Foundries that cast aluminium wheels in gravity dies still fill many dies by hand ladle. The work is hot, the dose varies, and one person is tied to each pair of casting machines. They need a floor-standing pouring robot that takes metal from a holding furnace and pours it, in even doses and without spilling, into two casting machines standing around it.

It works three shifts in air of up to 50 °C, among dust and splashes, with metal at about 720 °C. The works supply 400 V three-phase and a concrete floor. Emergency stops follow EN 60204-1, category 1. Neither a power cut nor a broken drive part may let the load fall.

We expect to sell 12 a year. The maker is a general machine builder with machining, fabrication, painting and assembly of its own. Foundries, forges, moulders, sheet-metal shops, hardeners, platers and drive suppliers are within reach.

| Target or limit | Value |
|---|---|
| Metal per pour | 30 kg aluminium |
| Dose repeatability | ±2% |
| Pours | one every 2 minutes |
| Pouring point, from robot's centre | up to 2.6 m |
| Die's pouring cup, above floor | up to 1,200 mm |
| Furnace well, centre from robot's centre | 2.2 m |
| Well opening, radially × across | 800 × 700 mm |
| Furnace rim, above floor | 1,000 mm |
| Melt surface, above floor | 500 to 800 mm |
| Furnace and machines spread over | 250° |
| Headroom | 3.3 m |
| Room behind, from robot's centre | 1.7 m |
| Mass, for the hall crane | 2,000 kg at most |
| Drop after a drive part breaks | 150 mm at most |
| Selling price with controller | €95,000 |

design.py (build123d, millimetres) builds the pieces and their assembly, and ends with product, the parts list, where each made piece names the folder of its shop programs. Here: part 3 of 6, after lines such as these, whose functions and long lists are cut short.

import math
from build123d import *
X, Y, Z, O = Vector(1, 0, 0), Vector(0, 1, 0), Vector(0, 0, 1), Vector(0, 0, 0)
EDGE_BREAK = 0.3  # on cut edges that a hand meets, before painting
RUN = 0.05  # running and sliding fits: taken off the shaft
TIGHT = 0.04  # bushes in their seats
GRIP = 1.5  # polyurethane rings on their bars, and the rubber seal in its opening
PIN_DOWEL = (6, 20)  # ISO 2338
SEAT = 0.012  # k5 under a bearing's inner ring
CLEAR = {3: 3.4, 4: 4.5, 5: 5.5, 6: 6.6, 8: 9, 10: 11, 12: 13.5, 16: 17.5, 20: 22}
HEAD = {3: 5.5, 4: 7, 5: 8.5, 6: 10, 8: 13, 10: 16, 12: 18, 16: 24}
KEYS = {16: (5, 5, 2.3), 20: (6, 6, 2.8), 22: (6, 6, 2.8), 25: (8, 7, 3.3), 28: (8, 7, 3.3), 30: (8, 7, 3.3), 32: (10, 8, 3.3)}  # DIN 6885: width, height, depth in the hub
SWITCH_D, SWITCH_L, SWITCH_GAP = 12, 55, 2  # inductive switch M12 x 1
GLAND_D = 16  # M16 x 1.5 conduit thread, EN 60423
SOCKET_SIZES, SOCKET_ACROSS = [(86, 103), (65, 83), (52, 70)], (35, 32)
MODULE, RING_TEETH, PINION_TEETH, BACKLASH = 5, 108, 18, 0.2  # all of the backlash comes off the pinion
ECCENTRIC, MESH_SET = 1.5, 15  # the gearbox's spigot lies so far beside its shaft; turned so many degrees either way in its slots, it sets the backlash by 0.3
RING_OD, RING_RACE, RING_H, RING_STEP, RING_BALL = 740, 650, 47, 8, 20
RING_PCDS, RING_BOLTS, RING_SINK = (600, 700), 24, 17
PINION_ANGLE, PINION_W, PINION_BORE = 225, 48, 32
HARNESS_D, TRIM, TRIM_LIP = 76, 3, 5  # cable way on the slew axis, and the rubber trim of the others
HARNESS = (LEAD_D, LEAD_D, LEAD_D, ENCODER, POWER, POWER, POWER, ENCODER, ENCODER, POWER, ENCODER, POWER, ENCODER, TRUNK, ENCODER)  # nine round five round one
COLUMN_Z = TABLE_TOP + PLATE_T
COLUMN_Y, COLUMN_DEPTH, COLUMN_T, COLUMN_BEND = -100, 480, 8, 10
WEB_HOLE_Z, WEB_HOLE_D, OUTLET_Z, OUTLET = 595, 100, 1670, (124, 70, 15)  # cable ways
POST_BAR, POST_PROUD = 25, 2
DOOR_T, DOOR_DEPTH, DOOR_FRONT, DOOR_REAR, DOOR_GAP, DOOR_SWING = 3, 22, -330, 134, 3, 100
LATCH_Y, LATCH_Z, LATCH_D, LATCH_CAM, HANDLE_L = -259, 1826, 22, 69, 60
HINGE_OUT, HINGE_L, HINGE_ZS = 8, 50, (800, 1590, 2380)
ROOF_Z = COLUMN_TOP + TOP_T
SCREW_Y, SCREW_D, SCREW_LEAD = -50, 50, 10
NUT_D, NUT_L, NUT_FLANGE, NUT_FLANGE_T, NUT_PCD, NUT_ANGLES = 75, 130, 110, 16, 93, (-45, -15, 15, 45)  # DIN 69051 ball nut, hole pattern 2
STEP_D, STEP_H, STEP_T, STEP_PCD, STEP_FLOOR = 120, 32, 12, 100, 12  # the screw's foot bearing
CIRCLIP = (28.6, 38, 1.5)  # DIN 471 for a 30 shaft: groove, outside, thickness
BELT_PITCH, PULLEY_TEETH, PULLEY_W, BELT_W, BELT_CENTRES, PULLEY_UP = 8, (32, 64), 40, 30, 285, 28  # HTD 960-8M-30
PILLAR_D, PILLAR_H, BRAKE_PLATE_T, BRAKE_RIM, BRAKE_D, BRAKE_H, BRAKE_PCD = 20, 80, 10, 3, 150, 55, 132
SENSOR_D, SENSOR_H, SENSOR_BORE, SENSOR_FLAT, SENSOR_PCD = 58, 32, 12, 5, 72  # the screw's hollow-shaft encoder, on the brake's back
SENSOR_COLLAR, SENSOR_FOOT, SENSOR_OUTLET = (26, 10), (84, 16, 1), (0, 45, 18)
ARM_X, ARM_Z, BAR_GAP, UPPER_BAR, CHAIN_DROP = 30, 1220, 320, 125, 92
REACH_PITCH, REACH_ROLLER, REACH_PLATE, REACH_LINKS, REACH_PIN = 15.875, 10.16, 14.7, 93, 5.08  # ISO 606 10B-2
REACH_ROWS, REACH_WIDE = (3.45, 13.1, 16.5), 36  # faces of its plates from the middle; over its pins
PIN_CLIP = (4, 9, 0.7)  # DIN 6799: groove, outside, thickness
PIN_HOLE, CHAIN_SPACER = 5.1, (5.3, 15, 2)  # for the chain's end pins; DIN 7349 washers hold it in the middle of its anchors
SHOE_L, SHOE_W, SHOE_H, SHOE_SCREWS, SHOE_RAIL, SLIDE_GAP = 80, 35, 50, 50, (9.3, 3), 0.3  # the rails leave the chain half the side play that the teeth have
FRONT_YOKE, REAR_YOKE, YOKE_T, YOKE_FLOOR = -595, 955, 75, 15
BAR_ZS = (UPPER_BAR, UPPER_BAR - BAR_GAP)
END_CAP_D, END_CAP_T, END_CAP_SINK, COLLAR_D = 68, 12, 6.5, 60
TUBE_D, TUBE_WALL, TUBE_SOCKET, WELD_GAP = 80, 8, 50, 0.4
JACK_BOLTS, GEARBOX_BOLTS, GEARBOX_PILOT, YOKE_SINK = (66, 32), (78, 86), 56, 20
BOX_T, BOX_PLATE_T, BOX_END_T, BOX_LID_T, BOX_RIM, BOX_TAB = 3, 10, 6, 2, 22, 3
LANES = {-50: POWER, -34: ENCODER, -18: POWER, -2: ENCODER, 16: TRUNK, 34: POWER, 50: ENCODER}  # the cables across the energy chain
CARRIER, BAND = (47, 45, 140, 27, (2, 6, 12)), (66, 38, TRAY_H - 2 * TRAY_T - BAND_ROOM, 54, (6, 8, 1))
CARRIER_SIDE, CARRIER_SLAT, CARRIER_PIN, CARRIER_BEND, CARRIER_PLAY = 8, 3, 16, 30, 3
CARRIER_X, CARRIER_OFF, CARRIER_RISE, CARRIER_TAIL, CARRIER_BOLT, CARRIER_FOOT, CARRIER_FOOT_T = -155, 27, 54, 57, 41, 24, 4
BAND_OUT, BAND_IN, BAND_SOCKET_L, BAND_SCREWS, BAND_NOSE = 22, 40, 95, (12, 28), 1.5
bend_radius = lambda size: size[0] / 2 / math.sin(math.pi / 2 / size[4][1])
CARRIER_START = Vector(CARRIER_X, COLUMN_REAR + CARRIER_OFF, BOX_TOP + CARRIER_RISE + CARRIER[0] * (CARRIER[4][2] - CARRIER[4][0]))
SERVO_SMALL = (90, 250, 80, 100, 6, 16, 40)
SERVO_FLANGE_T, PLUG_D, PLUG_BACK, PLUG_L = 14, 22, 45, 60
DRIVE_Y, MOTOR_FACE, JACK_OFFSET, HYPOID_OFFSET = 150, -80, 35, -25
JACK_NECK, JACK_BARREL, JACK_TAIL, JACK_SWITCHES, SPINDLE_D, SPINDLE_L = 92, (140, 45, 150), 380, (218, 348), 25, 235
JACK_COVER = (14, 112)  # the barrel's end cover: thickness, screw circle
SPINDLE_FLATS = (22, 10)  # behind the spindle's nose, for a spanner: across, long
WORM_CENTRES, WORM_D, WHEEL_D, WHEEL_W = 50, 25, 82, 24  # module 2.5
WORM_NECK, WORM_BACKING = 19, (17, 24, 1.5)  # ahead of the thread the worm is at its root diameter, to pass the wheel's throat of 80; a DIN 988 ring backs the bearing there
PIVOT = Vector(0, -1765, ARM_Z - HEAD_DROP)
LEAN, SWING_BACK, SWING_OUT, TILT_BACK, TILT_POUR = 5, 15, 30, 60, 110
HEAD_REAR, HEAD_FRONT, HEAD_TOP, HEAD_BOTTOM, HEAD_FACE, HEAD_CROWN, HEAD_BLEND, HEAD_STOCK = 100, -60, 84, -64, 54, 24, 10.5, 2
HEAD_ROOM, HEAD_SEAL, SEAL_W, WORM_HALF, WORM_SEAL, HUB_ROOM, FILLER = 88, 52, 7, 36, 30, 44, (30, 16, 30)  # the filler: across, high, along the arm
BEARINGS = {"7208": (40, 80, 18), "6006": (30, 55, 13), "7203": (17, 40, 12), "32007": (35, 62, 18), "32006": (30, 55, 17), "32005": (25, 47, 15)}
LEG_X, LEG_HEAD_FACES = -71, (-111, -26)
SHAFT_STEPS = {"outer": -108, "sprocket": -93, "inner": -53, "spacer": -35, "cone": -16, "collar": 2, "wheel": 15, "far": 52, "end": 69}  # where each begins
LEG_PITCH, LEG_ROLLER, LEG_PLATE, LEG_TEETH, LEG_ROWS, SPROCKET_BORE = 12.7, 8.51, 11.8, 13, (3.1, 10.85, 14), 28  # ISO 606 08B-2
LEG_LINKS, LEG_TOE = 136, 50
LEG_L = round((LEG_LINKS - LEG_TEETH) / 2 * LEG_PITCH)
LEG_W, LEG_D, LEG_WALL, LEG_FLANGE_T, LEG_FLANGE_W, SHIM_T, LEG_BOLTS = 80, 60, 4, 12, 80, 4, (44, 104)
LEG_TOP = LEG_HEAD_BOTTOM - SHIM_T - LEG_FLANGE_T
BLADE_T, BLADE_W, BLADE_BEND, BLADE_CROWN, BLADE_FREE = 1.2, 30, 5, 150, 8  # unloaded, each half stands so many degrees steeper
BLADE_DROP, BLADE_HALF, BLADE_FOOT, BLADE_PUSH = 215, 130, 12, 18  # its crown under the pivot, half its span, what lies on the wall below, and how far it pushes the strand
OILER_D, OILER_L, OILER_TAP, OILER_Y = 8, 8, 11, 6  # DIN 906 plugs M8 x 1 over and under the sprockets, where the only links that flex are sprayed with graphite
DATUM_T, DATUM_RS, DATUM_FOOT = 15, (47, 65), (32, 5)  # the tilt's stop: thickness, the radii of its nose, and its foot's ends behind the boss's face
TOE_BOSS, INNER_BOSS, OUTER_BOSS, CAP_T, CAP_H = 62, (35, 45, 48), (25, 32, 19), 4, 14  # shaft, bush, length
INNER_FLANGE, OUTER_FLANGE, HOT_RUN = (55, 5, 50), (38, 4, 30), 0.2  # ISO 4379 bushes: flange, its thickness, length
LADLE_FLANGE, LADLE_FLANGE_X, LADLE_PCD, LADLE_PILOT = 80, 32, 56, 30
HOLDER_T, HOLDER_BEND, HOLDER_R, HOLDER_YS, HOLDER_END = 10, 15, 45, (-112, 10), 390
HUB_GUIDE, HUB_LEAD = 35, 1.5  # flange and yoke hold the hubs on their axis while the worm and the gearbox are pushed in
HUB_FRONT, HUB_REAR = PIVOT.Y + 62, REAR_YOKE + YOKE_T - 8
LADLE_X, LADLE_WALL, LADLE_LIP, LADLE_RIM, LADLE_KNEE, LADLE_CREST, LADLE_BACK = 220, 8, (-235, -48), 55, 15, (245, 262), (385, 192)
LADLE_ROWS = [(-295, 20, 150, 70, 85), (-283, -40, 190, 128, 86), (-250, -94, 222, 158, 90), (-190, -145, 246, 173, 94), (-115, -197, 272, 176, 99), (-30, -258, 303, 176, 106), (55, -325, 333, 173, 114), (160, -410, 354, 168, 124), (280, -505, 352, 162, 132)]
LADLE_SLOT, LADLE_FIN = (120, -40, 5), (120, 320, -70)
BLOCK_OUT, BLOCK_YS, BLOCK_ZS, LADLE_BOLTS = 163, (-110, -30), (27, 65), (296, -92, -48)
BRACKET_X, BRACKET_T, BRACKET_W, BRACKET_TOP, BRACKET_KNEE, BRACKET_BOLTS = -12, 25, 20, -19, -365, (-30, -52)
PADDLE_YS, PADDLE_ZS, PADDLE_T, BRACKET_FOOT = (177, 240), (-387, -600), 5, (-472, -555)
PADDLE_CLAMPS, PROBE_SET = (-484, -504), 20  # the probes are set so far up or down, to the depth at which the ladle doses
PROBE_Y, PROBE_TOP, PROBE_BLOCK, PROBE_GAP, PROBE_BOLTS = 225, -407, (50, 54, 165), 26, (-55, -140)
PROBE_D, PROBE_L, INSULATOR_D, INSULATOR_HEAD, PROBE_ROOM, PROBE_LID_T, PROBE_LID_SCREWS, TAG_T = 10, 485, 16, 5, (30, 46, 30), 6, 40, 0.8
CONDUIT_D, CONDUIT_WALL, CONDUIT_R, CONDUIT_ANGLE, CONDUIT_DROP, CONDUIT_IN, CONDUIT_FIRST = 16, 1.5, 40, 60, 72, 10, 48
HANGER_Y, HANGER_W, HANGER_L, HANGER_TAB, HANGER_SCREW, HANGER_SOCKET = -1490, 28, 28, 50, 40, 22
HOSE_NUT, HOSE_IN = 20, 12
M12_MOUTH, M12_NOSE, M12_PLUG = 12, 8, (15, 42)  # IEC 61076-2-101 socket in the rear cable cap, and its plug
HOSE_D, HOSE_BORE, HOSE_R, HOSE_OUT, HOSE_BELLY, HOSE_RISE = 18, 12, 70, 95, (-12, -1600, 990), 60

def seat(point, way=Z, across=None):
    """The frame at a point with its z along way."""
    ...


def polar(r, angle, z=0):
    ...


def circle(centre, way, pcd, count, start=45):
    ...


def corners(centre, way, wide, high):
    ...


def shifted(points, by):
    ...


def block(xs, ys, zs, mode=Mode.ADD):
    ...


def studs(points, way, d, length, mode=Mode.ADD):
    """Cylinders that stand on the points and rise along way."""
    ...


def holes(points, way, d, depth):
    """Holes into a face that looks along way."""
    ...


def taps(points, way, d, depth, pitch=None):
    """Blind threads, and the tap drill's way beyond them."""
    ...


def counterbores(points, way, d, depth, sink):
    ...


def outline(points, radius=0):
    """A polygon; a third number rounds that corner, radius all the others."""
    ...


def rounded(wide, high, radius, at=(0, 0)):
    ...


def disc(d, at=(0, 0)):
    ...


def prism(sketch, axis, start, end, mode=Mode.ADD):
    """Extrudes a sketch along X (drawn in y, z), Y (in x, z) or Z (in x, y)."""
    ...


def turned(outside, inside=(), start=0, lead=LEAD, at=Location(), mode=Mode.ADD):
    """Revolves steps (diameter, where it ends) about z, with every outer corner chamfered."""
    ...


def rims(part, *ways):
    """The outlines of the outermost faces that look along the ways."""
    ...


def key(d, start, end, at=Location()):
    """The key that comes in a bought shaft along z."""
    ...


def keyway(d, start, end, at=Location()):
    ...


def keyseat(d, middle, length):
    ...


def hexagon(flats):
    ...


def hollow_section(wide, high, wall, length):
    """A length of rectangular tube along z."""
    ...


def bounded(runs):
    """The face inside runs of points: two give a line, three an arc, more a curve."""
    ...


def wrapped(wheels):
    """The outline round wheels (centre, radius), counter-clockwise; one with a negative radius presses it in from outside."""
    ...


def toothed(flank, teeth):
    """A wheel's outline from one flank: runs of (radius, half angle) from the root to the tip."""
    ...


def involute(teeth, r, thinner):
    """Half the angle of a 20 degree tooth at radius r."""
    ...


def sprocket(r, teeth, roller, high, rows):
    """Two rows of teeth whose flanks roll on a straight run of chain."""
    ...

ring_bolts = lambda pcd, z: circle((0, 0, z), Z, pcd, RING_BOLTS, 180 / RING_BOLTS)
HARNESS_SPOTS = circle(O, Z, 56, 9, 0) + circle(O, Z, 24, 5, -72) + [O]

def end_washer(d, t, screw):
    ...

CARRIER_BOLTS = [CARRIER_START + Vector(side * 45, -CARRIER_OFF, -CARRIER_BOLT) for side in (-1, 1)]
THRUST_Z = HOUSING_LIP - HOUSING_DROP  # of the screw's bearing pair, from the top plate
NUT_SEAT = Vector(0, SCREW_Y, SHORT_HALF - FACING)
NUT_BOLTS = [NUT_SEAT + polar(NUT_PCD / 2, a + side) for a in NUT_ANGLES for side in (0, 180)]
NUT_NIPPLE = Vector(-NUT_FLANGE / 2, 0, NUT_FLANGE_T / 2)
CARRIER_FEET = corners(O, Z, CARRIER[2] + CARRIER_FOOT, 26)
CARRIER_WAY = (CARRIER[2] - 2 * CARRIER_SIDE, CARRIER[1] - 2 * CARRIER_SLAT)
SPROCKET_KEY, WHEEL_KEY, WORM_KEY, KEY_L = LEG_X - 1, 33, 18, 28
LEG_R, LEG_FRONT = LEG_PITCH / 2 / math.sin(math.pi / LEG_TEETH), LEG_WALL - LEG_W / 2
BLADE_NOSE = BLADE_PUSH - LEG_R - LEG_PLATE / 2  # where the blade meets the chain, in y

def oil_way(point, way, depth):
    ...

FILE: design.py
def make_leg_tube():
    """z = 0 at its lower end. It hangs over the melt, so the welded leg and its cap have heat-resistant silicone paint."""
    with BuildPart() as tube:
        hollow_section(LEG_D, LEG_W, LEG_WALL, LEG_TOP + LEG_L + LEG_TOE)
        holes([(LEG_D / 2, 0, LEG_TOE)], X, INNER_BOSS[1] + 1, LEG_WALL)
        holes([(-LEG_D / 2, 0, LEG_TOE)], -X, OUTER_BOSS[1] + 1, LEG_WALL)
        holes([(0, LEG_W / 2, CAP_H / 2)], Y, CLEAR[4], LEG_W)
    return tube.part


def toe_boss(size):
    _, bore, length = size
    with BuildPart() as boss:
        turned([(TOE_BOSS, length)], [(bore, length)])
    return boss.part


def make_inner_boss():
    return toe_boss(INNER_BOSS)


def make_outer_boss():
    return toe_boss(OUTER_BOSS)


def make_leg_cap():
    """A plug that closes the leg's foot, bedded in exhaust paste; z = 0 on the tube's end."""
    wide, long = (size - 2 * (LEG_WALL + SLIDE_GAP) for size in (LEG_D, LEG_W))
    with BuildPart() as cap:
        prism(rounded(LEG_D, LEG_W, 2 * LEG_WALL), Z, -CAP_T, 0)
        prism(rounded(wide, long, LEG_WALL), Z, 0, CAP_H)
        for way in (Y, -Y):
            taps([way * long / 2 + Z * CAP_H / 2], way, 4, 10)
        oil_way(-Z * CAP_T, -Z, CAP_T + CAP_H)
    return cap.part


TOE_FACES = (LEG_X - LEG_D / 2 - OUTER_BOSS[2], LEG_X + LEG_D / 2 + INNER_BOSS[2])
TOE_END = TOE_FACES[0] - OUTER_FLANGE[1] - SLIDE_GAP
TOE_DOWELS = circle(O, Z, LADLE_PCD, 2, 0)  # they carry the tilt's torque; drilled and reamed through holder and flange as bolted, and the two are kept as a pair


def make_tilt_stop():
    """Drawn flat: x is the robot's, y runs out from the ladle's axis to the leg's rear. Its nose reaches over the shaft's flange to the holder."""
    (low, high), (heel, toe), boss, nose = DATUM_RS, [TOE_FACES[1] - back for back in DATUM_FOOT], TOE_BOSS / 2, LADLE_FLANGE_X + HOLDER_T - 1
    with BuildPart() as stop:
        prism(outline([(heel, boss), (toe, boss), (toe, low, 6), (nose, low), (nose, high, 2), (heel, high, 15)]), Z, -DATUM_T / 2, DATUM_T / 2)
    return stop.part


def make_ladle_shaft():
    """z is the robot's x."""
    at, shoulder = SHAFT_STEPS, TOE_FACES[1] + INNER_FLANGE[1] + SLIDE_GAP
    with BuildPart() as shaft:
        turned([(OUTER_BOSS[0] - HOT_RUN, at["sprocket"]), (SPROCKET_BORE - 0.02, at["inner"]), (INNER_BOSS[0] - HOT_RUN, shoulder), (LADLE_FLANGE, LADLE_FLANGE_X), (LADLE_PILOT - 0.2, LADLE_FLANGE_X + 8)], start=TOE_END, lead=0.5)
        keyseat(SPROCKET_BORE, SPROCKET_KEY, KEY_L)
        holes(circle(Z * LADLE_FLANGE_X, Z, LADLE_PCD, 4), Z, 10, LADLE_FLANGE_X - shoulder)
        holes(shifted(TOE_DOWELS, Z * LADLE_FLANGE_X), Z, PIN_DOWEL[0], LADLE_FLANGE_X - shoulder)
        taps([Z * TOE_END], -Z, 8, 17)
    return shaft.part


def make_toe_washer():
    return end_washer(38, 6, 8)


# ================================================================ ladle, about the tilt axis
LADLE_HOLES = [Vector(side * LADLE_BOLTS[0] / 2, y, BLOCK_ZS[1]) for side in (-1, 1) for y in LADLE_BOLTS[1:]]


def holder_cheek():
    """The part of the holder that hangs down to the shaft, in y and z. Its corner meets the tilt stop when the ladle is tipped right out."""
    top, ray = BLOCK_ZS[1] - HOLDER_BEND, -LEAN - TILT_POUR
    root = polar(DATUM_T / 2, ray - 90)
    tip = root + polar(DATUM_RS[1], ray)
    return outline([(HOLDER_YS[0], top), (HOLDER_YS[0], top - 25, 10), (tip.X, tip.Y, 3), (root.X, root.Y), (HOLDER_YS[1], 0), (HOLDER_YS[1], top)]) + disc(2 * HOLDER_R)


def ladle_holder_blank():
    x0, x1, z0, z1 = LADLE_FLANGE_X, LADLE_FLANGE_X + HOLDER_T, BLOCK_ZS[1], BLOCK_ZS[1] + HOLDER_T
    with BuildPart() as holder:
        prism(outline([(x0, 0), (x0, z1, HOLDER_BEND + HOLDER_T), (HOLDER_END, z1), (HOLDER_END, z0), (x1, z0, HOLDER_BEND), (x1, 0)]), Y, *HOLDER_YS)
        block((x0, x1), HOLDER_YS, (0, z0 - HOLDER_BEND), Mode.SUBTRACT)
        prism(holder_cheek(), X, x0, x1)
        holes([X * x1], X, LADLE_PILOT, HOLDER_T)
        holes(circle(X * x1, X, LADLE_PCD, 4), X, CLEAR[10], HOLDER_T)
        holes([(x1, p.X, p.Y) for p in TOE_DOWELS], X, PIN_DOWEL[0], HOLDER_T)
        holes(shifted(LADLE_HOLES, Vector(LADLE_X, 0, HOLDER_T)), Z, CLEAR[12], HOLDER_T)
    return holder.part


def make_ladle_holder():
    with BuildPart() as holder:
        add(ladle_holder_blank())
        cheek = [edge for face in holder.faces().filter_by(Axis.X).sort_by(Axis.X)[:2] for edge in face.outer_wire().edges().filter_by(Axis.Y, reverse=True)]
        chamfer(cheek + list(holder.edges().filter_by(Axis.Y).group_by(Axis.X)[-1]), EDGE_BREAK)  # from the cheek it runs on round the bend
    return holder.part


def ladle_section(z, front, rear, half, widest):
    """Full at the back, drawn out toward the spout."""
    nose = [(half * (1 - t**1.4) ** (1 / 1.4), widest + (front - widest) * t) for t in (0.93, 0.75, 0.5, 0.25)]
    back = [(half * (1 - t**2.8) ** (1 / 2.8), widest + (rear - widest) * t) for t in (0.5, 0.8, 0.96)]
    side, run = [(0, front), *nose, (half, widest), *back], [0, 0.6, 1.7, 3, 4.2, 5.4, 6.6, 7.5, 8.3]
    points = [Vector(x, y, z) for x, y in side + [(0, rear)] + [(-x, y) for x, y in side[:0:-1]]]
    return Wire([Edge.make_spline(points, periodic=True, parameters=run + [9.3] + [18.6 - t for t in run[::-1]])])


def ladle_body(wall=0):
    """The outside, or with wall the room inside, both before the rim is cut."""
    rows = []
    for k, (z, front, rear, half, widest) in enumerate(LADLE_ROWS):
        a, b = LADLE_ROWS[max(k - 1, 0)], LADLE_ROWS[min(k + 1, len(LADLE_ROWS) - 1)]
        thick = lambda i: wall * math.hypot(1, (b[i] - a[i]) / (b[0] - a[0])) * (0.3 if k == 0 else 1)
        rows.append((z + wall * (k in (0, len(LADLE_ROWS) - 1)), front + thick(1), rear - thick(2), half - thick(3), widest))
    with BuildPart() as body:
        loft([Face(ladle_section(*row)) for row in rows])
    return body.part


def ladle_rim():
    """All that lies above the rim and beyond the lip, in y and z."""
    top, far, lip = LADLE_ROWS[-1][0] + 30, LADLE_ROWS[-1][1] - 20, LADLE_LIP[0]
    return outline([(lip, -100), (lip, LADLE_RIM), (LADLE_KNEE, LADLE_RIM), (*LADLE_CREST, 40), LADLE_BACK, (LADLE_BACK[0], top), (far, top), (far, -100)])


def ladle_slot():
    wide, low, high = LADLE_SLOT
    return rounded(wide, high - low, 15, (0, (low + high) / 2))


def make_ladle():
    """A wearing part from the refractory maker: two mounting blocks, a filling slot and a fin that skims the dross off ahead of it."""
    wide, tip, low = LADLE_FIN
    with BuildPart() as ladle:
        add(ladle_body())
        prism(ladle_rim(), X, -200, 200, Mode.SUBTRACT)
        prism(outline([(y, z, 6 * (z == BLOCK_ZS[0])) for y, z in zip(sorted(BLOCK_YS * 2), BLOCK_ZS[::-1] + BLOCK_ZS)]), X, -BLOCK_OUT, BLOCK_OUT)
        prism(outline([(255, LADLE_SLOT[1] - 3), (tip, low + 9, 3), (tip, low, 3), (255, LADLE_SLOT[1] - 20)]), X, -wide / 2, wide / 2)
        add(ladle_body(LADLE_WALL), mode=Mode.SUBTRACT)
        prism(ladle_slot(), Y, 200, LADLE_BACK[0], Mode.SUBTRACT)
        taps(LADLE_HOLES, Z, 12, 22)
    return ladle.part


# ================================================================ probes and conduit
PROBE = Vector(BRACKET_X - PADDLE_T - PROBE_BLOCK[0] / 2, PROBE_Y, PROBE_TOP)
PROBE_RODS = [Y * side * PROBE_GAP / 2 for side in (-1, 1)]
PROBE_LID_HOLES = [X * side * PROBE_LID_SCREWS / 2 for side in (-1, 1)]
PADDLE_SCREWS = [Vector(PADDLE_YS[0] + BRACKET_W / 2, z) for z in PADDLE_CLAMPS]


def probe_bracket_blank():
    """Drawn flat: x and y are the head's y and z."""
    front, (top, bottom) = PADDLE_YS[0], BRACKET_FOOT
    edge = [(HEAD_REAR, BRACKET_TOP), (HEAD_REAR, BRACKET_KNEE), (front, bottom)]
    slant = HEAD_REAR + (front - HEAD_REAR) * (BRACKET_KNEE - top) / (BRACKET_KNEE - bottom)
    with BuildPart() as bracket:
        prism(outline(edge + [(y + BRACKET_W, *rest) for y, *rest in ((front, bottom), (front, top), (slant, top, 4), *edge[1::-1])]), Z, 0, BRACKET_T)
        holes([(HEAD_REAR + BRACKET_W, z, BRACKET_T / 2) for z in BRACKET_BOLTS], X, CLEAR[8], BRACKET_W)
        holes(PADDLE_SCREWS, -Z, 8, BRACKET_T)
    return bracket.part


def make_probe_bracket():
    with BuildPart() as bracket:
        add(probe_bracket_blank())
        chamfer(rims(bracket, Z, -Z), EDGE_BREAK)
    return bracket.part


def make_probe_plate():
    """Drawn as the bracket, on which it slides."""
    (front, back), (top, bottom), (upper, lower) = PADDLE_YS, PADDLE_ZS, PADDLE_SCREWS
    slot = (upper - lower).length + 2 * PROBE_SET + CLEAR[8]
    with BuildPart() as plate:
        prism(outline([(front, bottom), (back, bottom), (back, top), (front, top)], 2), Z, -PADDLE_T, 0)
        prism(rounded(CLEAR[8], slot, CLEAR[8] / 2 - 0.001, tuple((upper + lower) / 2)[:2]), Z, -PADDLE_T, 0, Mode.SUBTRACT)
        holes([(PROBE_Y, PROBE_TOP + z) for z in PROBE_BOLTS], Z, CLEAR[6], PADDLE_T)
    return plate.part

def make_probe_block():
    wide, long, high = PROBE_BLOCK
    with BuildPart() as part:
        prism(rounded(wide, long, 0), Z, -high, 0)
        prism(rounded(*PROBE_ROOM[:2], 7), Z, -PROBE_ROOM[2], 0, Mode.SUBTRACT)
        holes(PROBE_RODS, Z, INSULATOR_D, high)
        taps(PROBE_LID_HOLES, Z, 4, 9)
        taps([(wide / 2, 0, z) for z in PROBE_BOLTS], X, 6, 13)
        taps([-Z * PROBE_ROOM[2]], Z, 4, 9)
    return part.part


def make_probe_lid():
    with BuildPart() as lid:
        prism(rounded(*PROBE_BLOCK[:2], 2), Z, 0, PROBE_LID_T)
        holes([O], -Z, GLAND_D, PROBE_LID_T)
        holes(PROBE_LID_HOLES, -Z, CLEAR[4], PROBE_LID_T)
    return lid.part


def make_probe_rod():
    """A wearing part, washed with boron nitride but for its tip. It hangs from its terminal screw, free to grow in the insulator."""
    with BuildPart() as rod:
        turned([(PROBE_D, 0)], start=-PROBE_L, lead=0)
        taps([O], Z, 5, 13)
    return rod.part


CONDUIT = Vector(ARM_X, FRONT_YOKE - YOKE_T - END_CAP_T - CONDUIT_IN, ARM_Z + BAR_ZS[1])
CONDUIT_RISE = -BAR_ZS[1] - CONDUIT_DROP
CONDUIT_L = CONDUIT.Y - HANGER_Y + HANGER_SOCKET
CONDUIT_KNEE = CONDUIT_FIRST + CONDUIT_R * math.tan(math.radians(CONDUIT_ANGLE / 2))
CONDUIT_POINTS = [O, -Y * CONDUIT_KNEE, Vector(0, -CONDUIT_KNEE - CONDUIT_RISE / math.tan(math.radians(CONDUIT_ANGLE)), CONDUIT_RISE), Vector(0, -CONDUIT_L, CONDUIT_RISE)]


def make_conduit():
    with BuildPart() as conduit:
        with BuildLine() as path:
            FilletPolyline(*CONDUIT_POINTS, radius=CONDUIT_R)
        with BuildSketch(Plane.XZ):
            Circle(CONDUIT_D / 2)
            Circle(CONDUIT_D / 2 - CONDUIT_WALL, mode=Mode.SUBTRACT)
        sweep(path=path.wire())
    return conduit.part


def make_conduit_hanger():
    """About the tube's axis; y = 0 is its rear face."""
    under = -TUBE_D / 2 - 8
    with BuildPart() as hanger:
        block((-HANGER_W / 2, HANGER_W / 2), (-HANGER_L, 0), (-CONDUIT_DROP - HANGER_W / 2, under))
        block((-HANGER_W / 2, HANGER_W / 2), (-HANGER_TAB, 0), (under, 2 - TUBE_D / 2))
        holes([O], Y, TUBE_D, HANGER_TAB)
        holes([-Z * CONDUIT_DROP], Y, CONDUIT_D + 0.5, HANGER_SOCKET)
        holes([-Z * CONDUIT_DROP], Y, GLAND_D, HANGER_L)
        holes([(0, -HANGER_SCREW, under)], -Z, CLEAR[6], 10)
    return hanger.part


# ================================================================ bought parts
def make_screw(standard, d, length):
    with BuildPart() as screw:
        if standard == "ISO10642":
            revolve(Plane.XZ * outline([(0, 0), (1.12 * d, 0), (d / 2, -0.62 * d), (d / 2, -length), (0, -length)]), Axis.Z)
        else:
            studs([O], -Z, d, length)
        top = {"ISO4762": d, "ISO7380": 0.55 * d, "ISO7045": 0.8 * d}.get(standard, 0)
        if standard == "ISO4017":
            prism(hexagon(1.5 * d), Z, 0, 0.625 * d)
        elif standard in ("ISO4762", "ISO7045"):
            studs([O], Z, HEAD[d], top)
        elif standard == "ISO7380":
            Cone((1.75 if d > 5 else 1.9) * d / 2, 0.45 * d, top, align=(Align.CENTER, Align.CENTER, Align.MIN))
        if standard not in ("ISO4017", "ROD"):
            prism(hexagon((0.8 if standard == "ISO4762" else 0.55) * d), Z, top, top - 0.45 * d, Mode.SUBTRACT)
    return screw.part


def make_ring(bore, outside, high):
    """Washers, seals, collars, plain bushes and pins."""
    with BuildPart() as ring:
        turned([(outside, high)], [(bore, high)], lead=0)
    return ring.part


def make_bush(bar, outside, length, tight=TIGHT):
    with BuildPart() as part:
        turned([(outside + tight, length)], [(bar, length)])
    return part.part


def make_slit_ring(bore, outside, high, slit):
    """Circlips."""
    with BuildPart() as ring:
        turned([(outside, high)], [(bore, high)], lead=0)
        block((0, outside), (-slit / 2, slit / 2), (0, high), Mode.SUBTRACT)
    return ring.part


def make_cable_bush(length):
    """It grips each cable of the harness; z = 0 under its collar."""
    with BuildPart() as bush:
        turned([(HARNESS_D + 0.2, 0), (HARNESS_D + 8, 3)], start=-length, lead=0)
        for spot, d in zip(HARNESS_SPOTS, HARNESS):
            holes([spot + Z * 3], Z, d, length + 3)
    return bush.part


def make_entry_seal():
    """z = 0 under the box's top."""
    wide, deep = CARRIER_WAY
    with BuildPart() as seal:
        prism(rounded(wide + 10, deep + 10, 10), Z, -4, 0)
        prism(rounded(wide + 2 * GRIP, deep + 2 * GRIP, 5 + GRIP), Z, 0, BOX_END_T)
        for lane, d in LANES.items():
            holes([(lane, 0, BOX_END_T)], Z, d, BOX_END_T + 4)
    return seal.part


def make_end_resistor():
    """Its ring lugs lie under the probes' terminal screws."""
    with BuildPart() as resistor:
        for p in PROBE_RODS:
            prism(disc(9, (0, p.Y)) + rounded(11, 4, 0, (5.5, p.Y)), Z, 0, TAG_T)
            holes([p], -Z, 5.3, TAG_T)
        studs([(10, -PROBE_GAP / 2 - 1, TAG_T)], Y, 1.2, PROBE_GAP + 2)
        studs([(10, -7, TAG_T)], Y, 5, 14)
    return resistor.part


def make_nut(d, high):
    with BuildPart() as nut:
        prism(hexagon(1.5 * d), Z, 0, high)
        holes([O], -Z, d, d)
    return nut.part


def make_steps(outside, inside=(), start=0):
    """Other round parts: buffers, flanged bushes, insulators, plugs."""
    with BuildPart() as part:
        turned(outside, inside, start, 0)
    return part.part


def make_bearing_ring(name, outer):
    """The outer ring is drawn in one with the rolling elements."""
    bore, outside, wide = BEARINGS[name]
    track, ball = bore + 0.32 * (outside - bore), 0.5 * wide
    race = lambda grow: Plane.XZ * disc(ball + grow, (track / 2 + 0.25 * ball, wide / 2))
    with BuildPart() as ring:
        if outer:
            cage = bore + 0.68 * (outside - bore)
            turned([(outside, wide)], [(cage, 0.3), (track + 0.1, wide - 0.3), (cage, wide)], lead=0)
            revolve(race(0), Axis.Z)
        else:
            turned([(track, wide)], [(bore, wide)], lead=0)
            revolve(race(0.06), Axis.Z, mode=Mode.SUBTRACT)
    return ring.part


def make_o_ring(bore, cord):
    with BuildPart() as ring:
        Torus((bore + cord) / 2, cord / 2)
    return ring.part


def make_key(d):
    wide, high, deep = KEYS[d]
    with BuildPart() as part:
        prism(rounded(wide - 0.02, KEY_L - 0.2, wide / 2 - 0.02), X, deep - 0.3 - high, deep - 0.3)
    return part.part


def ball_track(grow, mode):
    revolve(Plane.XZ * disc(RING_BALL + grow, (RING_RACE / 2, (RING_H + RING_STEP) / 2)), Axis.Z, mode=mode)


def make_toothed_race():
    pitch = MODULE * RING_TEETH / 2
    with BuildPart() as race:
        turned([(RING_RACE - 0.2, RING_H)], lead=0)
        ball_track(0, Mode.ADD)
        gaps = toothed([[involute(RING_TEETH, r, 0) for r in (pitch - 0.9 * MODULE, pitch, pitch + 1.25 * MODULE)]], RING_TEETH)
        prism(Rot(Z=PINION_ANGLE) * gaps, Z, 0, RING_H, Mode.SUBTRACT)
        counterbores(ring_bolts(RING_PCDS[0], RING_H), Z, 16, RING_H, RING_SINK)
    return race.part


def make_outer_race():
    with BuildPart() as race:
        turned([(RING_OD, RING_H + RING_STEP)], [(RING_RACE, RING_H + RING_STEP)], RING_STEP, 0)
        ball_track(0.1, Mode.SUBTRACT)
        holes(ring_bolts(RING_PCDS[1], RING_STEP), -Z, CLEAR[16], RING_H)
    return race.part


def plugs(servo, way):
    """The mouths of a servo's power and encoder plugs, which look along way times z."""
    side, length = servo[:2]
    return [Vector(x, side / 2 + PLUG_D / 2 + 3, PLUG_BACK - length + way * PLUG_L) for x in (-15, 15)]


def rotor_steps(servo, gap):
    side, length, *_, shaft, _ = servo
    return [(shaft + gap, 70 - length - gap), (0.7 * side + gap, 85 - length + gap), (shaft + 8 + gap, 100 - length - gap), (0.5 * side + gap, -40 + gap), (shaft + 4 + gap, 3)]


def make_servo(servo, way=1):
    """Flange on z = 0: stator housing, brake, encoder cap and two angled plugs."""
    side, length, spigot, pcd, bolt, _, _ = servo
    half, cut = side / 2, round(side - pcd / math.sqrt(2) + 0.8 * HEAD[bolt])  # its corners leave room for the flange's screws
    body = lambda h: outline([p for k in (1, -1) for p in ((k * h, k * (cut - h)), (k * h, k * (h - cut)), (k * (h - cut), k * h), (k * (cut - h), k * h))], 3)
    with BuildPart() as motor:
        prism(rounded(side, side, 8), Z, -SERVO_FLANGE_T, 0)
        studs([O], Z, spigot - RUN, 3)
        prism(body(half), Z, 60 - length, -SERVO_FLANGE_T)
        prism(body(half - 2), Z, 56 - length, 60 - length)
        prism(body(half), Z, 8 - length, 56 - length)
        prism(body(half - 5), Z, -length, 8 - length)
        for mouth in plugs(servo, way):
            studs([(mouth.X, half - 8, PLUG_BACK - length)], Y, PLUG_D + 2, PLUG_D + 12)
            studs([mouth], -Z * way, PLUG_D, PLUG_L)
        holes(circle(O, Z, pcd, 4), Z, CLEAR[bolt], SERVO_FLANGE_T)
        turned(rotor_steps(servo, 0.1), start=19.9 - length, lead=0, mode=Mode.SUBTRACT)
    return motor.part


def make_rotor(servo):
    """Encoder stub, brake disc, magnet drum and keyed shaft."""
    shaft, reach = servo[-2:]
    with BuildPart() as rotor:
        turned(rotor_steps(servo, 0) + [(shaft, reach)], start=20 - servo[1], lead=0)
        key(shaft, 8, reach - 2)
    return rotor.part


def input_steps(servo, tip, end, gap):
    shaft, reach = servo[-2:]
    return [(shaft + 14 + gap, reach + 8 + gap), (tip + gap, end + gap)]


def make_input(servo, tip, end):
    """A gearbox's input shaft, in its motor's coordinates."""
    shaft, reach = servo[-2:]
    with BuildPart() as part:
        turned(input_steps(servo, tip, end, 0), [(shaft, reach + 1), (0, end)], 5, 0)
        keyway(shaft, 5, reach + 1)
    return part.part


def motor_seat(servo, tip, end, at=Location()):
    """A gearbox's flange for its motor, and the room of its input shaft."""
    side, _, spigot, pcd, bolt, shaft, _ = servo
    extrude(at * rounded(side, side, 8), amount=SERVO_FLANGE_T)
    turned([(spigot, 4), (shaft + 10, 4.9)] + input_steps(servo, tip, end, 0.1), lead=0, at=at, mode=Mode.SUBTRACT)
    with Locations(*[at * Pos(p) for p in circle(O, Z, pcd, 4)]):
        Cylinder(bolt / 2, SERVO_FLANGE_T, align=(Align.CENTER, Align.CENTER, Align.MIN), mode=Mode.SUBTRACT)


SUN_D, PLANETS_BACK = 14, 70
sun_end = lambda gearbox: gearbox[1] - PLANETS_BACK + 10


def make_planetary(gearbox, servo, flange=None, eccentric=O):
    """eccentric: where the middle of a slotted flange and its spigot lies."""
    d, length, spigot, pcd, _, shoulder, _ = gearbox
    with BuildSketch() as slots:
        for angle in range(0, 360, 90):
            SlotArc(Edge.make_three_point_arc(*[eccentric + polar(pcd / 2, angle + k * MESH_SET) for k in (-1, 0, 1)]), CLEAR[10])
    with BuildPart() as case:
        turned([(d, length)], lead=1)
        turned([(spigot - RUN, length + (15 if flange else 3))], start=length - 1, lead=1, at=Pos(eccentric))
        if flange:
            studs([eccentric + Z * length], -Z, *flange)
            prism(slots.sketch, Z, length - flange[1], length, Mode.SUBTRACT)
        else:
            holes(circle(Z * length, Z, pcd, 4), Z, 6, 14)
        motor_seat(servo, SUN_D, sun_end(gearbox))
        turned([(0.7 * d + 0.1, length - 29.9), (shoulder + 0.1, length + 15)], start=length - PLANETS_BACK - 1, lead=0, mode=Mode.SUBTRACT)
    return case.part


def make_planet_carrier(gearbox, collar, screw):
    d, length, _, _, shaft, shoulder, end = gearbox
    with BuildPart() as output:
        turned([(0.7 * d, length - 30), (shoulder, length + collar), (shaft - 0.02, length + end)], start=length - PLANETS_BACK, lead=0)
        key(shaft, length + collar + 2, length + end - 2)
        holes([Z * (length + end)], Z, screw, 2.5 * screw)
        holes([Z * (length - PLANETS_BACK)], -Z, SUN_D + 0.1, 10.1)
    return output.part


JACK_MOTOR = seat((MOTOR_FACE, DRIVE_Y, JACK_OFFSET), X, Z)
HYPOID_MOTOR = seat((MOTOR_FACE, DRIVE_Y, HYPOID_OFFSET), X, Y)
JACK_WORM, HYPOID_PINION = (19.9, 140), (20, 62)
JACK_WHEEL, CROWN = (49.6, 50), (76, 12)
JACK_SWITCH_Z = 26


def make_screw_jack():
    """About the push rod's axis; y = 0 on the rear yoke."""
    barrel, near, far = JACK_BARREL
    with BuildPart() as case:
        studs([O], Y, JACK_NECK, DRIVE_Y - 40)
        prism(rounded(110, 122, 30, (DRIVE_Y, 19)), X, -50, near)
        turned([(78, near), (barrel, far)], start=MOTOR_FACE, lead=6, at=seat((0, DRIVE_Y, JACK_OFFSET), X))
        turned([(barrel + 2, near + JACK_COVER[0] + 1.5)], [(barrel - 3, near + JACK_COVER[0] + 1.5)], near + JACK_COVER[0], 0, seat((0, DRIVE_Y, JACK_OFFSET), X), Mode.SUBTRACT)  # the cover's seam
        studs(circle((near, DRIVE_Y, JACK_OFFSET), X, JACK_COVER[1], 6, 30), -X, HEAD[6], 6)  # and its screws
        turned([(14, 14), (34, 24)], start=-5, lead=2, at=Pos(near + 25, DRIVE_Y, JACK_OFFSET + barrel / 2))  # breather
        studs([Y * DRIVE_Y], Y, 40, JACK_TAIL - DRIVE_Y)
        studs([Y * y for y in JACK_SWITCHES], Z, 22, JACK_SWITCH_Z)
        motor_seat(SERVO_SMALL, *JACK_WORM, JACK_MOTOR)
        half = JACK_WHEEL[1] / 2 + 0.05
        turned([(52, 10), (SPINDLE_D + 2, DRIVE_Y - half), (JACK_WHEEL[0] + 0.1, DRIVE_Y + half), (SPINDLE_D + 2, JACK_TAIL - 5)], lead=0, at=seat(O, Y), mode=Mode.SUBTRACT)
        holes(corners(O, Y, *JACK_BOLTS), -Y, 8, 20)
        holes([(0, y, JACK_SWITCH_Z) for y in JACK_SWITCHES], Z, SWITCH_D, JACK_SWITCH_Z)
    return case.part


def make_jack_spindle():
    """z = 0 on the push rod's end. Only the rod keeps it from turning, so it has two flats by which their joint is tightened."""
    across, long = SPINDLE_FLATS
    with BuildPart() as spindle:
        turned([(12, 0), (SPINDLE_D, SPINDLE_L)], start=-24, lead=0)
        for side in (-1, 1):
            block((-SPINDLE_D, SPINDLE_D), (side * across / 2, side * SPINDLE_D), (0, long), Mode.SUBTRACT)
    return spindle.part


def make_hypoid_gearbox():
    """About the drive shaft's axis; y = 0 on the rear yoke."""
    with BuildPart() as case:
        prism(rounded(GEARBOX_BOLTS[0] + 24, GEARBOX_BOLTS[1] + 24, 12), Y, 0, 20)
        turned([(GEARBOX_PILOT - RUN, 0), (80, DRIVE_Y - 50)], start=-5, lead=0, at=seat(O, Y))
        prism(rounded(100, 115, 12, (DRIVE_Y, HYPOID_OFFSET / 2)), X, -50, 50)
        studs([(MOTOR_FACE, DRIVE_Y, HYPOID_OFFSET)], X, 78, 40)
        motor_seat(SERVO_SMALL, *HYPOID_PINION, HYPOID_MOTOR)
        turned([(22.1, DRIVE_Y + 10.4), (CROWN[0] + 0.1, DRIVE_Y + 10.6 + CROWN[1])], start=-5, lead=0, at=seat(O, Y), mode=Mode.SUBTRACT)
        holes(corners(O, Y, *GEARBOX_BOLTS), -Y, 8, 20)
    return case.part


def make_crown_wheel():
    shoulder = HUB_REAR - REAR_YOKE - YOKE_T
    with BuildPart() as output:
        turned([(16, shoulder), (22, DRIVE_Y + 10.5), (CROWN[0], DRIVE_Y + 10.5 + CROWN[1])], start=shoulder - 34, lead=0)
        chamfer(output.edges().sort_by(Axis.Z)[0], HUB_LEAD)
        key(16, shoulder - 32, shoulder - 3)
    return output.part


def make_worm():
    shoulder = HUB_FRONT - PIVOT.Y
    with BuildPart() as worm:
        turned([(17 + SEAT, -WORM_HALF), (22, -22), (WORM_D, 22), (WORM_NECK, WORM_HALF - WORM_BACKING[2]), (17 + SEAT, shoulder), (16, shoulder + 34)], start=-WORM_HALF - BEARINGS["7203"][2], lead=0)
        chamfer(worm.edges().sort_by(Axis.Z)[-1], HUB_LEAD)
        keyseat(16, shoulder + WORM_KEY, KEY_L)
    return worm.part


def make_worm_wheel():
    with BuildPart() as wheel:
        turned([(42, ARM_X - WHEEL_W / 2), (WHEEL_D, ARM_X + WHEEL_W / 2), (40, SHAFT_STEPS["far"])], [(30 + SEAT, SHAFT_STEPS["far"])], SHAFT_STEPS["wheel"], 0)
        revolve(Plane.XZ * disc(WORM_D + 0.4, (WORM_CENTRES, ARM_X)), Axis.Z, mode=Mode.SUBTRACT)
        keyway(30, SHAFT_STEPS["wheel"], SHAFT_STEPS["far"])
    return wheel.part


def make_ball_screw():
    """z = 0 on the top plate."""
    foot, pair, collar = COLUMN_Z + STEP_FLOOR - ROOF_Z, 2 * BEARINGS["7208"][2], PILLAR_H + BRAKE_PLATE_T + BRAKE_H + SENSOR_H
    with BuildPart() as screw:
        turned([(30, foot - CIRCLIP[2] - 0.1), (CIRCLIP[0], foot), (30 + SEAT, foot + BEARINGS["6006"][2]), (36, foot + 35), (SCREW_D, THRUST_Z), (40 + SEAT, THRUST_Z + pair), (40, 3), (38, PULLEY_UP), (32, PULLEY_UP + PULLEY_W), (25, PILLAR_H + BRAKE_PLATE_T + 40), (SENSOR_BORE - 0.02, collar + SENSOR_COLLAR[1])], start=foot - 5, lead=0)
        block((-SENSOR_BORE, SENSOR_BORE), (SENSOR_FLAT, SENSOR_BORE), (collar, collar + SENSOR_COLLAR[1]), Mode.SUBTRACT)
        key(32, PULLEY_UP + 3, PULLEY_UP + PULLEY_W - 3)
        key(25, PILLAR_H + BRAKE_PLATE_T + 2, PILLAR_H + BRAKE_PLATE_T + 38)
    return screw.part


def make_ball_nut():
    with BuildPart() as nut:
        turned([(NUT_D - RUN, 0), (NUT_FLANGE, NUT_FLANGE_T)], [(SCREW_D + 0.1, NUT_FLANGE_T)], NUT_FLANGE_T - NUT_L, 0)
        holes(shifted(NUT_BOLTS, -NUT_SEAT), -Z, CLEAR[10], NUT_FLANGE_T)
        holes([NUT_NIPPLE], -X, 6, 8)
    return nut.part


pulley_r = lambda teeth: teeth * BELT_PITCH / math.tau - 0.69


def make_pulley(teeth, flanged):
    r, edge = pulley_r(teeth), (PULLEY_W - BELT_W) / 2 - 1
    with BuildPart() as pulley:
        turned([(2 * r + 10 * flanged - 8 * (not flanged), edge), (2 * r, PULLEY_W - edge), (2 * r + 10 * flanged - 8 * (not flanged), PULLEY_W)], [(32, PULLEY_W)], lead=0)
        studs(circle(Z * edge, Z, 2 * r - 1.6, teeth, 0), Z, 5.2, PULLEY_W - 2 * edge, Mode.SUBTRACT)
        keyway(32, 0, PULLEY_W)
        holes([(0, r, PULLEY_W / 2)], Y, 8, r)
    return pulley.part


def make_belt():
    small, large = map(pulley_r, PULLEY_TEETH)
    with BuildPart() as belt:
        for out, mode in ((2.6, Mode.ADD), (0.02, Mode.SUBTRACT)):
            prism(wrapped([(O, small + out), (X * BELT_CENTRES, large + out)]), Z, 0, BELT_W, mode)
    return belt.part


SENSOR_FEET, SENSOR_SET = circle(O, Z, SENSOR_PCD, 2, 0), Z * (SENSOR_H + SENSOR_COLLAR[1] / 2)


def make_brake():
    with BuildPart() as brake:
        turned([(BRAKE_D, BRAKE_H)], [(42, 5), (112, 15), (42, BRAKE_H)], lead=0)
        holes(circle(O, Z, BRAKE_PCD, 3, 0), -Z, CLEAR[6], BRAKE_H)
        taps(shifted(SENSOR_FEET, Z * BRAKE_H), Z, 4, 10)
    return brake.part


def make_brake_disc():
    with BuildPart() as rotor:
        turned([(40, 5.1), (110, 14.9), (40, 30)], [(25, 30)], lead=0)
        keyway(25, 0, 30)
    return rotor.part


def make_screw_encoder():
    """z = 0 on the brake's back, under its spring tether."""
    long, wide, t = SENSOR_FOOT
    with BuildPart() as case:
        prism(rounded(long, wide, 4), Z, 0, t)
        turned([(40, 4), (SENSOR_D, SENSOR_H)], start=t, lead=1)
        studs([SENSOR_OUTLET], -Y, 15, 20)
        turned([(20.1, 9.95), (36.1, 24.05), (20.1, SENSOR_H)], lead=0, mode=Mode.SUBTRACT)
        holes(SENSOR_FEET, -Z, CLEAR[4], t)
    return case.part


def make_encoder_hub():
    d, high = SENSOR_COLLAR
    with BuildPart() as hub:
        turned([(20, 10), (36, 24), (20, SENSOR_H + 0.5), (d, SENSOR_H + high)], [(SENSOR_BORE, SENSOR_H + high)], 2, 0)
        holes([SENSOR_SET + Y * d / 2], Y, 4, d / 2)
    return hub.part


def chain_plates(first, last):
    r, waist = REACH_PLATE / 2, 0.38 * REACH_PLATE
    reach, pins = math.sqrt(r * r - waist * waist), [k * REACH_PITCH for k in range(first, last + 1)]
    ends = [[(-waist, y - out * reach), (0, y + out * r), (waist, y - out * reach)] for y, out in ((pins[0], -1), (pins[-1], 1))]
    eyes = [[(side * waist, y - reach), (side * r, y), (side * waist, y + reach)] for y in pins[1:-1] for side in (-1, 1)]
    waists = [[(side * waist, y + reach), (side * waist, y + REACH_PITCH - reach)] for y in pins[:-1] for side in (-1, 1)]
    return bounded(ends + eyes + waists)


def make_reach_chain():
    """Along y from its first pin; the end links are open, for the anchors."""
    middle, inner, outer = REACH_ROWS
    with BuildPart() as chain:
        studs([(0, k * REACH_PITCH, -inner) for k in range(1, REACH_LINKS)], Z, REACH_ROLLER, 2 * inner)
        prism(chain_plates(1, REACH_LINKS - 1), Z, -middle, middle)
        for side in (-1, 1):
            prism(chain_plates(0, REACH_LINKS), Z, side * inner, side * outer)
        holes([(0, k * REACH_PITCH, outer) for k in (0, REACH_LINKS)], Z, PIN_HOLE, 2 * outer)
    return chain.part


def make_chain_pin():
    plate, (groove, _, t) = REACH_ROWS[2], PIN_CLIP
    with BuildPart() as pin:
        turned([(8, -plate), (REACH_PIN, plate + 0.1), (groove, plate + t + 0.15), (REACH_PIN, plate + 2.5)], start=-REACH_WIDE / 2, lead=0)
    return pin.part


def make_leg_sprocket():
    start, end = SHAFT_STEPS["sprocket"] - LEG_X, SHAFT_STEPS["inner"] - LEG_X
    with BuildPart() as wheel:
        turned([(38, start + 2), (2 * LEG_R - LEG_PLATE - 0.05, end)], start=start, lead=0)
        sprocket(LEG_R, LEG_TEETH, LEG_ROLLER, 3.5, LEG_ROWS)
        holes([Z * end], Z, SPROCKET_BORE, end - start)
        keyway(SPROCKET_BORE, start, end)
    return wheel.part


def make_leg_chain():
    """Along x from the upper sprocket, its front strand over the blade; the rollers that lie in the teeth are left out."""
    middle, inner, outer = LEG_ROWS
    crown, half = (BLADE_DROP, BLADE_NOSE - BLADE_CROWN), LEG_PLATE / 2
    way = lambda out: wrapped([(O, LEG_R + out), (crown, out - BLADE_CROWN - half), (X * LEG_L, LEG_R + out)])
    pitch_line = way(0).wire()
    rollers = [p for p in pitch_line.positions([k / LEG_LINKS for k in range(LEG_LINKS)]) if 2 * LEG_PITCH < p.X < LEG_L - 2 * LEG_PITCH]
    with BuildPart() as chain:
        studs(shifted(rollers, -Z * inner), Z, LEG_ROLLER, 2 * inner)
        for start, end in ((-outer, -inner), (-middle, middle), (inner, outer)):
            prism(way(half) - way(-half), Z, start, end)
    return chain.part


def carrier_cheeks(size, start, end, pin=None, eye=None):
    """The side plates of a cable carrier's link along z: the inner ones end round a pin, the outer ones round an eye."""
    _, thick, wide, _, _ = size
    half, middle, horn = wide / 2, wide / 2 - CARRIER_SIDE / 2, 0.27 * thick
    for own, other, low, high, faces in ((pin, eye, start if eye is None else eye + horn, end, (half - CARRIER_SIDE, middle)), (eye, pin, start, end if pin is None else pin - horn, (middle, half))):
        with BuildSketch(mode=Mode.PRIVATE) as cheek:
            add(rounded(thick, high - low, 0, (0, (low + high) / 2)))
            if own is not None:
                add(disc(thick, (0, own)))
            if other is not None:
                add(disc(thick + 1, (0, other)), mode=Mode.SUBTRACT)
        for side in (-1, 1):
            prism(cheek.sketch, X, side * faces[0], side * faces[1])
    if pin is not None:
        for side in (-1, 1):
            studs([(side * middle, 0, pin)], X * side, CARRIER_PIN - 0.1, CARRIER_SIDE / 2 + 1)
    if eye is not None:
        holes([(half, 0, eye)], X, CARRIER_PIN, wide)


def carrier_slats(size, start, end):
    half, inside = size[1] / 2, size[2] / 2 - CARRIER_SIDE
    for side in (-1, 1):
        block((-inside, inside), (side * half, side * (half - CARRIER_SLAT)), (start, end))


def make_carrier_link(size):
    """The clip-in dividers that keep each cable in its lane are left out."""
    pitch, slat = size[0], size[3]
    with BuildPart() as link:
        carrier_cheeks(size, 0, pitch, pitch, 0)
        carrier_slats(size, (pitch - slat) / 2, (pitch + slat) / 2)
    return link.part


def make_chain_bracket():
    """The fixed end, about its pivot."""
    half = CARRIER[2] / 2
    with BuildPart() as bracket:
        carrier_cheeks(CARRIER, -CARRIER_TAIL, 0, pin=0)
        block((-half, half), (-CARRIER_OFF, -CARRIER[1] / 2), (-CARRIER_TAIL, -CARRIER[1] / 2 - 2))
        holes(shifted(CARRIER_BOLTS, -CARRIER_START), -Y, CLEAR[6], CARRIER_OFF)
    return bracket.part


def make_chain_foot():
    """The moving end, about its pivot."""
    half = CARRIER[2] / 2
    with BuildPart() as foot:
        carrier_cheeks(CARRIER, 0, CARRIER_RISE, eye=0)
        carrier_slats(CARRIER, CARRIER_RISE - 30, CARRIER_RISE)
        for side in (-1, 1):
            block((side * half, side * (half + CARRIER_FOOT)), (-CARRIER[1] / 2, CARRIER[1] / 2), (CARRIER_RISE - CARRIER_FOOT_T, CARRIER_RISE))
        holes(shifted(CARRIER_FEET, Z * CARRIER_RISE), Z, CLEAR[6], CARRIER_FOOT_T)
    return foot.part


band_inserts = lambda way: [Vector(-BAND[2] / 2, 0, way * (BAND_OUT + z)) for z in BAND_SCREWS]


def make_band_plug(way):
    """An end of the level carrier, which slides into its duct along way times z; -x is its underside."""
    _, thick, wide, _, _ = BAND
    mouth, far = way * BAND_OUT, way * (BAND_OUT + BAND_IN)
    with BuildPart() as plug:
        prism(rounded(wide, thick, 4), Z, mouth, far)
        chamfer(plug.edges().group_by(Axis(O, Z * way))[-1], BAND_NOSE)
        prism(rounded(wide - 2 * CARRIER_SIDE, thick - 2 * CARRIER_SLAT, 0), Z, mouth, far, Mode.SUBTRACT)
        carrier_cheeks(BAND, min(mouth, 0), max(mouth, 0), **{"eye" if way > 0 else "pin": 0})
        holes(band_inserts(way), -X, 5, CARRIER_SIDE)
    return plug.part


def carrier_angles(size, travel=0):
    """How far each pivot of a carrier is bent when its moving end has gone so far toward the bend."""
    pitch, (before, turn, after), r = size[0], size[4], bend_radius(size)
    runs = [k - before - travel / 2 / pitch for k in range(before + turn + after + 1)]
    pins = [polar(r, 180 - 180 * min(1, max(0, u / turn))) + Y * pitch * min(u, 0, turn - u) for u in runs]
    ways = [0] + [Y.get_angle(b - a) for a, b in zip(pins, pins[1:])] + [180]
    return [b - a for a, b in zip(ways, ways[1:])]


def carrier_frames(size, start):
    """Where each link stands, and last the moving end."""
    frames = []
    for angle in carrier_angles(size):
        frames.append((frames[-1] * Pos(Z=size[0]) if frames else start) * Rot(X=-angle))
    return frames


def sector(inner, outer, start, end, low, high, mode):
    revolve(Rot(Z=start) * (Plane.XZ * rounded(outer - inner, high - low, 0, ((inner + outer) / 2, (low + high) / 2))), Axis.Z, end - start, mode=mode)


def make_hinge_pin():
    with BuildPart() as half:
        turned([(14, 0), (7.9, 30)], start=-HINGE_L, lead=0)
        block((0, HINGE_OUT), (-7, 0), (-HINGE_L, -1))
    return half.part


def make_hinge_eye():
    with BuildPart() as half:
        turned([(14, HINGE_L)], [(8, 32), (0, HINGE_L)], lead=0)
        block((-6, 0), (-HINGE_OUT, -5), (7, HINGE_L))
    return half.part


LATCH_TIP = -DOOR_DEPTH - POST_BAR - RUN


def make_latch_housing():
    with BuildPart() as housing:
        turned([(LATCH_D, 0), (34, 6)], [(12, -14.05), (16.1, -9.95), (12, 6)], -20, 0)
        sector(7, 11, 0, 40, 6, 9, Mode.ADD)
    return housing.part


def make_grease_nipple():
    with BuildPart() as nipple:
        turned([(6, 0), (4.5, 6.5), (6.5, 10.5)], [(2, 10.5)], -5.5, 0.5)
        prism(hexagon(7) - disc(2), Z, 0, 3)
    return nipple.part


def make_oil_plug():
    with BuildPart() as plug:
        studs([O], -Z, OILER_D, OILER_L)
        prism(hexagon(4), Z, 0, -4, Mode.SUBTRACT)
    return plug.part


def make_outlet_trim():
    wide, high, radius = OUTLET
    with BuildPart() as trim:
        for grow, start, end in ((0.1, 0, COLUMN_T), (TRIM_LIP, -2, 0), (TRIM_LIP, COLUMN_T, COLUMN_T + 2)):
            prism(rounded(wide + 2 * grow, high + 2 * grow, radius + grow), Z, start, end)
        prism(rounded(wide - 2 * TRIM, high - 2 * TRIM, radius - TRIM), Z, -2, COLUMN_T + 2, Mode.SUBTRACT)
    return trim.part


def make_latch_nut():
    with BuildPart() as nut:
        prism(hexagon(27), Z, 0, 6)
        holes([O], -Z, LATCH_D, 6)
    return nut.part


def make_latch_handle():
    with BuildPart() as handle:
        turned([(11.9, -14), (16, -10), (11.9, 6.05), (28, 30)], start=LATCH_TIP, lead=0)
        prism(rounded(8, 8, 0), Z, LATCH_TIP - 3.5, LATCH_TIP)
        prism(outline([(-8, -12, 6), (HANDLE_L, -10, 8), (HANDLE_L, 10, 8), (-8, 12, 6)]), Z, 20, 34)
        sector(6.8, 11.2, -0.3, 130.3, 6, 9.5, Mode.SUBTRACT)
        holes([Z * (LATCH_TIP - 3.5)], -Z, 6, 14)
    return handle.part


def make_latch_cam():
    with BuildPart() as cam:
        prism(rounded(LATCH_CAM + 10, 20, 6, (5 - LATCH_CAM / 2, 0)), Z, LATCH_TIP - 4, LATCH_TIP)
        prism(rounded(8.05, 8.05, 0), Z, LATCH_TIP - 4, LATCH_TIP, Mode.SUBTRACT)
    return cam.part


def make_socket(cut, along):
    wide, across = SOCKET_ACROSS
    rows = cut // 12
    with BuildPart() as socket:
        prism(rounded(43, along + 10, 5), Z, 0, 5)
        prism(rounded(40, cut + 5, 4), Z, 5, 28)
        prism(rounded(wide - 1, cut - 1, 3), Z, -14, 0)
        prism(rounded(wide - 1, cut - 1, 3), Z, 12, 28, Mode.SUBTRACT)
        block((12, 18), (cut / 2 - 12, cut / 2 - 6), (12, 26))  # the key against a reversed plug
        studs([(x, 10 * k - 5 * (rows - 1), 12) for x in (-8, 8) for k in range(rows)], Z, 2.5, 10)
        holes(corners(O, Z, across, along), -Z, CLEAR[4], 5)
    return socket.part

def make_fitting():
    """A conduit fitting on M16 x 1.5."""
    with BuildPart() as fitting:
        turned([(GLAND_D, 0), (22, 26)], [(11, CONDUIT_IN), (CONDUIT_D, 26)], -10, 0)
        for low, high in ((0, 7), (12, 24)):
            prism(hexagon(24) - disc(20), Z, low, high)
    return fitting.part


def make_probe_socket():
    """A sealed M12 socket on M16 x 1.5; the probes' cores leave its back."""
    with BuildPart() as socket:
        turned([(GLAND_D, 0), (GLAND_D - 1, M12_MOUTH)], start=-10, lead=0)
        prism(hexagon(19), Z, 0, 4)
        holes([Z * M12_MOUTH], Z, 12, M12_NOSE)
        holes([-Z * 10], -Z, 9, 8)
    return socket.part


HOSE_START = Vector(ARM_X, HANGER_Y - HANGER_L, ARM_Z - CONDUIT_DROP)
HOSE_END = PIVOT + PROBE + Z * PROBE_LID_T
HOSE_POINTS = [HOSE_START - Y * (HOSE_NUT - HOSE_IN), HOSE_START - Y * HOSE_OUT, Vector(HOSE_BELLY), HOSE_END + Z * HOSE_RISE, HOSE_END + Z * (HOSE_NUT - HOSE_IN)]


def make_hose_fitting():
    with BuildPart() as fitting:
        turned([(GLAND_D, 0), (HOSE_D + 4, HOSE_NUT)], [(HOSE_BORE, HOSE_NUT - HOSE_IN), (HOSE_D, HOSE_NUT)], -PROBE_LID_T, 0)
        prism(hexagon(22) - disc(HOSE_D), Z, 0, 6)
    return fitting.part


def make_probe_hose():
    points = shifted(HOSE_POINTS, -HOSE_START)
    with BuildPart() as hose:
        with BuildLine() as path:
            FilletPolyline(*points, radius=HOSE_R)
        with BuildSketch(Plane(points[0], z_dir=-Y)):
            Circle(HOSE_D / 2)
            Circle(HOSE_BORE / 2, mode=Mode.SUBTRACT)
        sweep(path=path.wire())
    return hose.part


# ================================================================ where things stand
def on(place, points, way, lift=0):
    """Frames on points of a placed piece, lifted along way."""
    return [place * seat(Vector(p) + way * lift, way) for p in points]


HERE = Location()
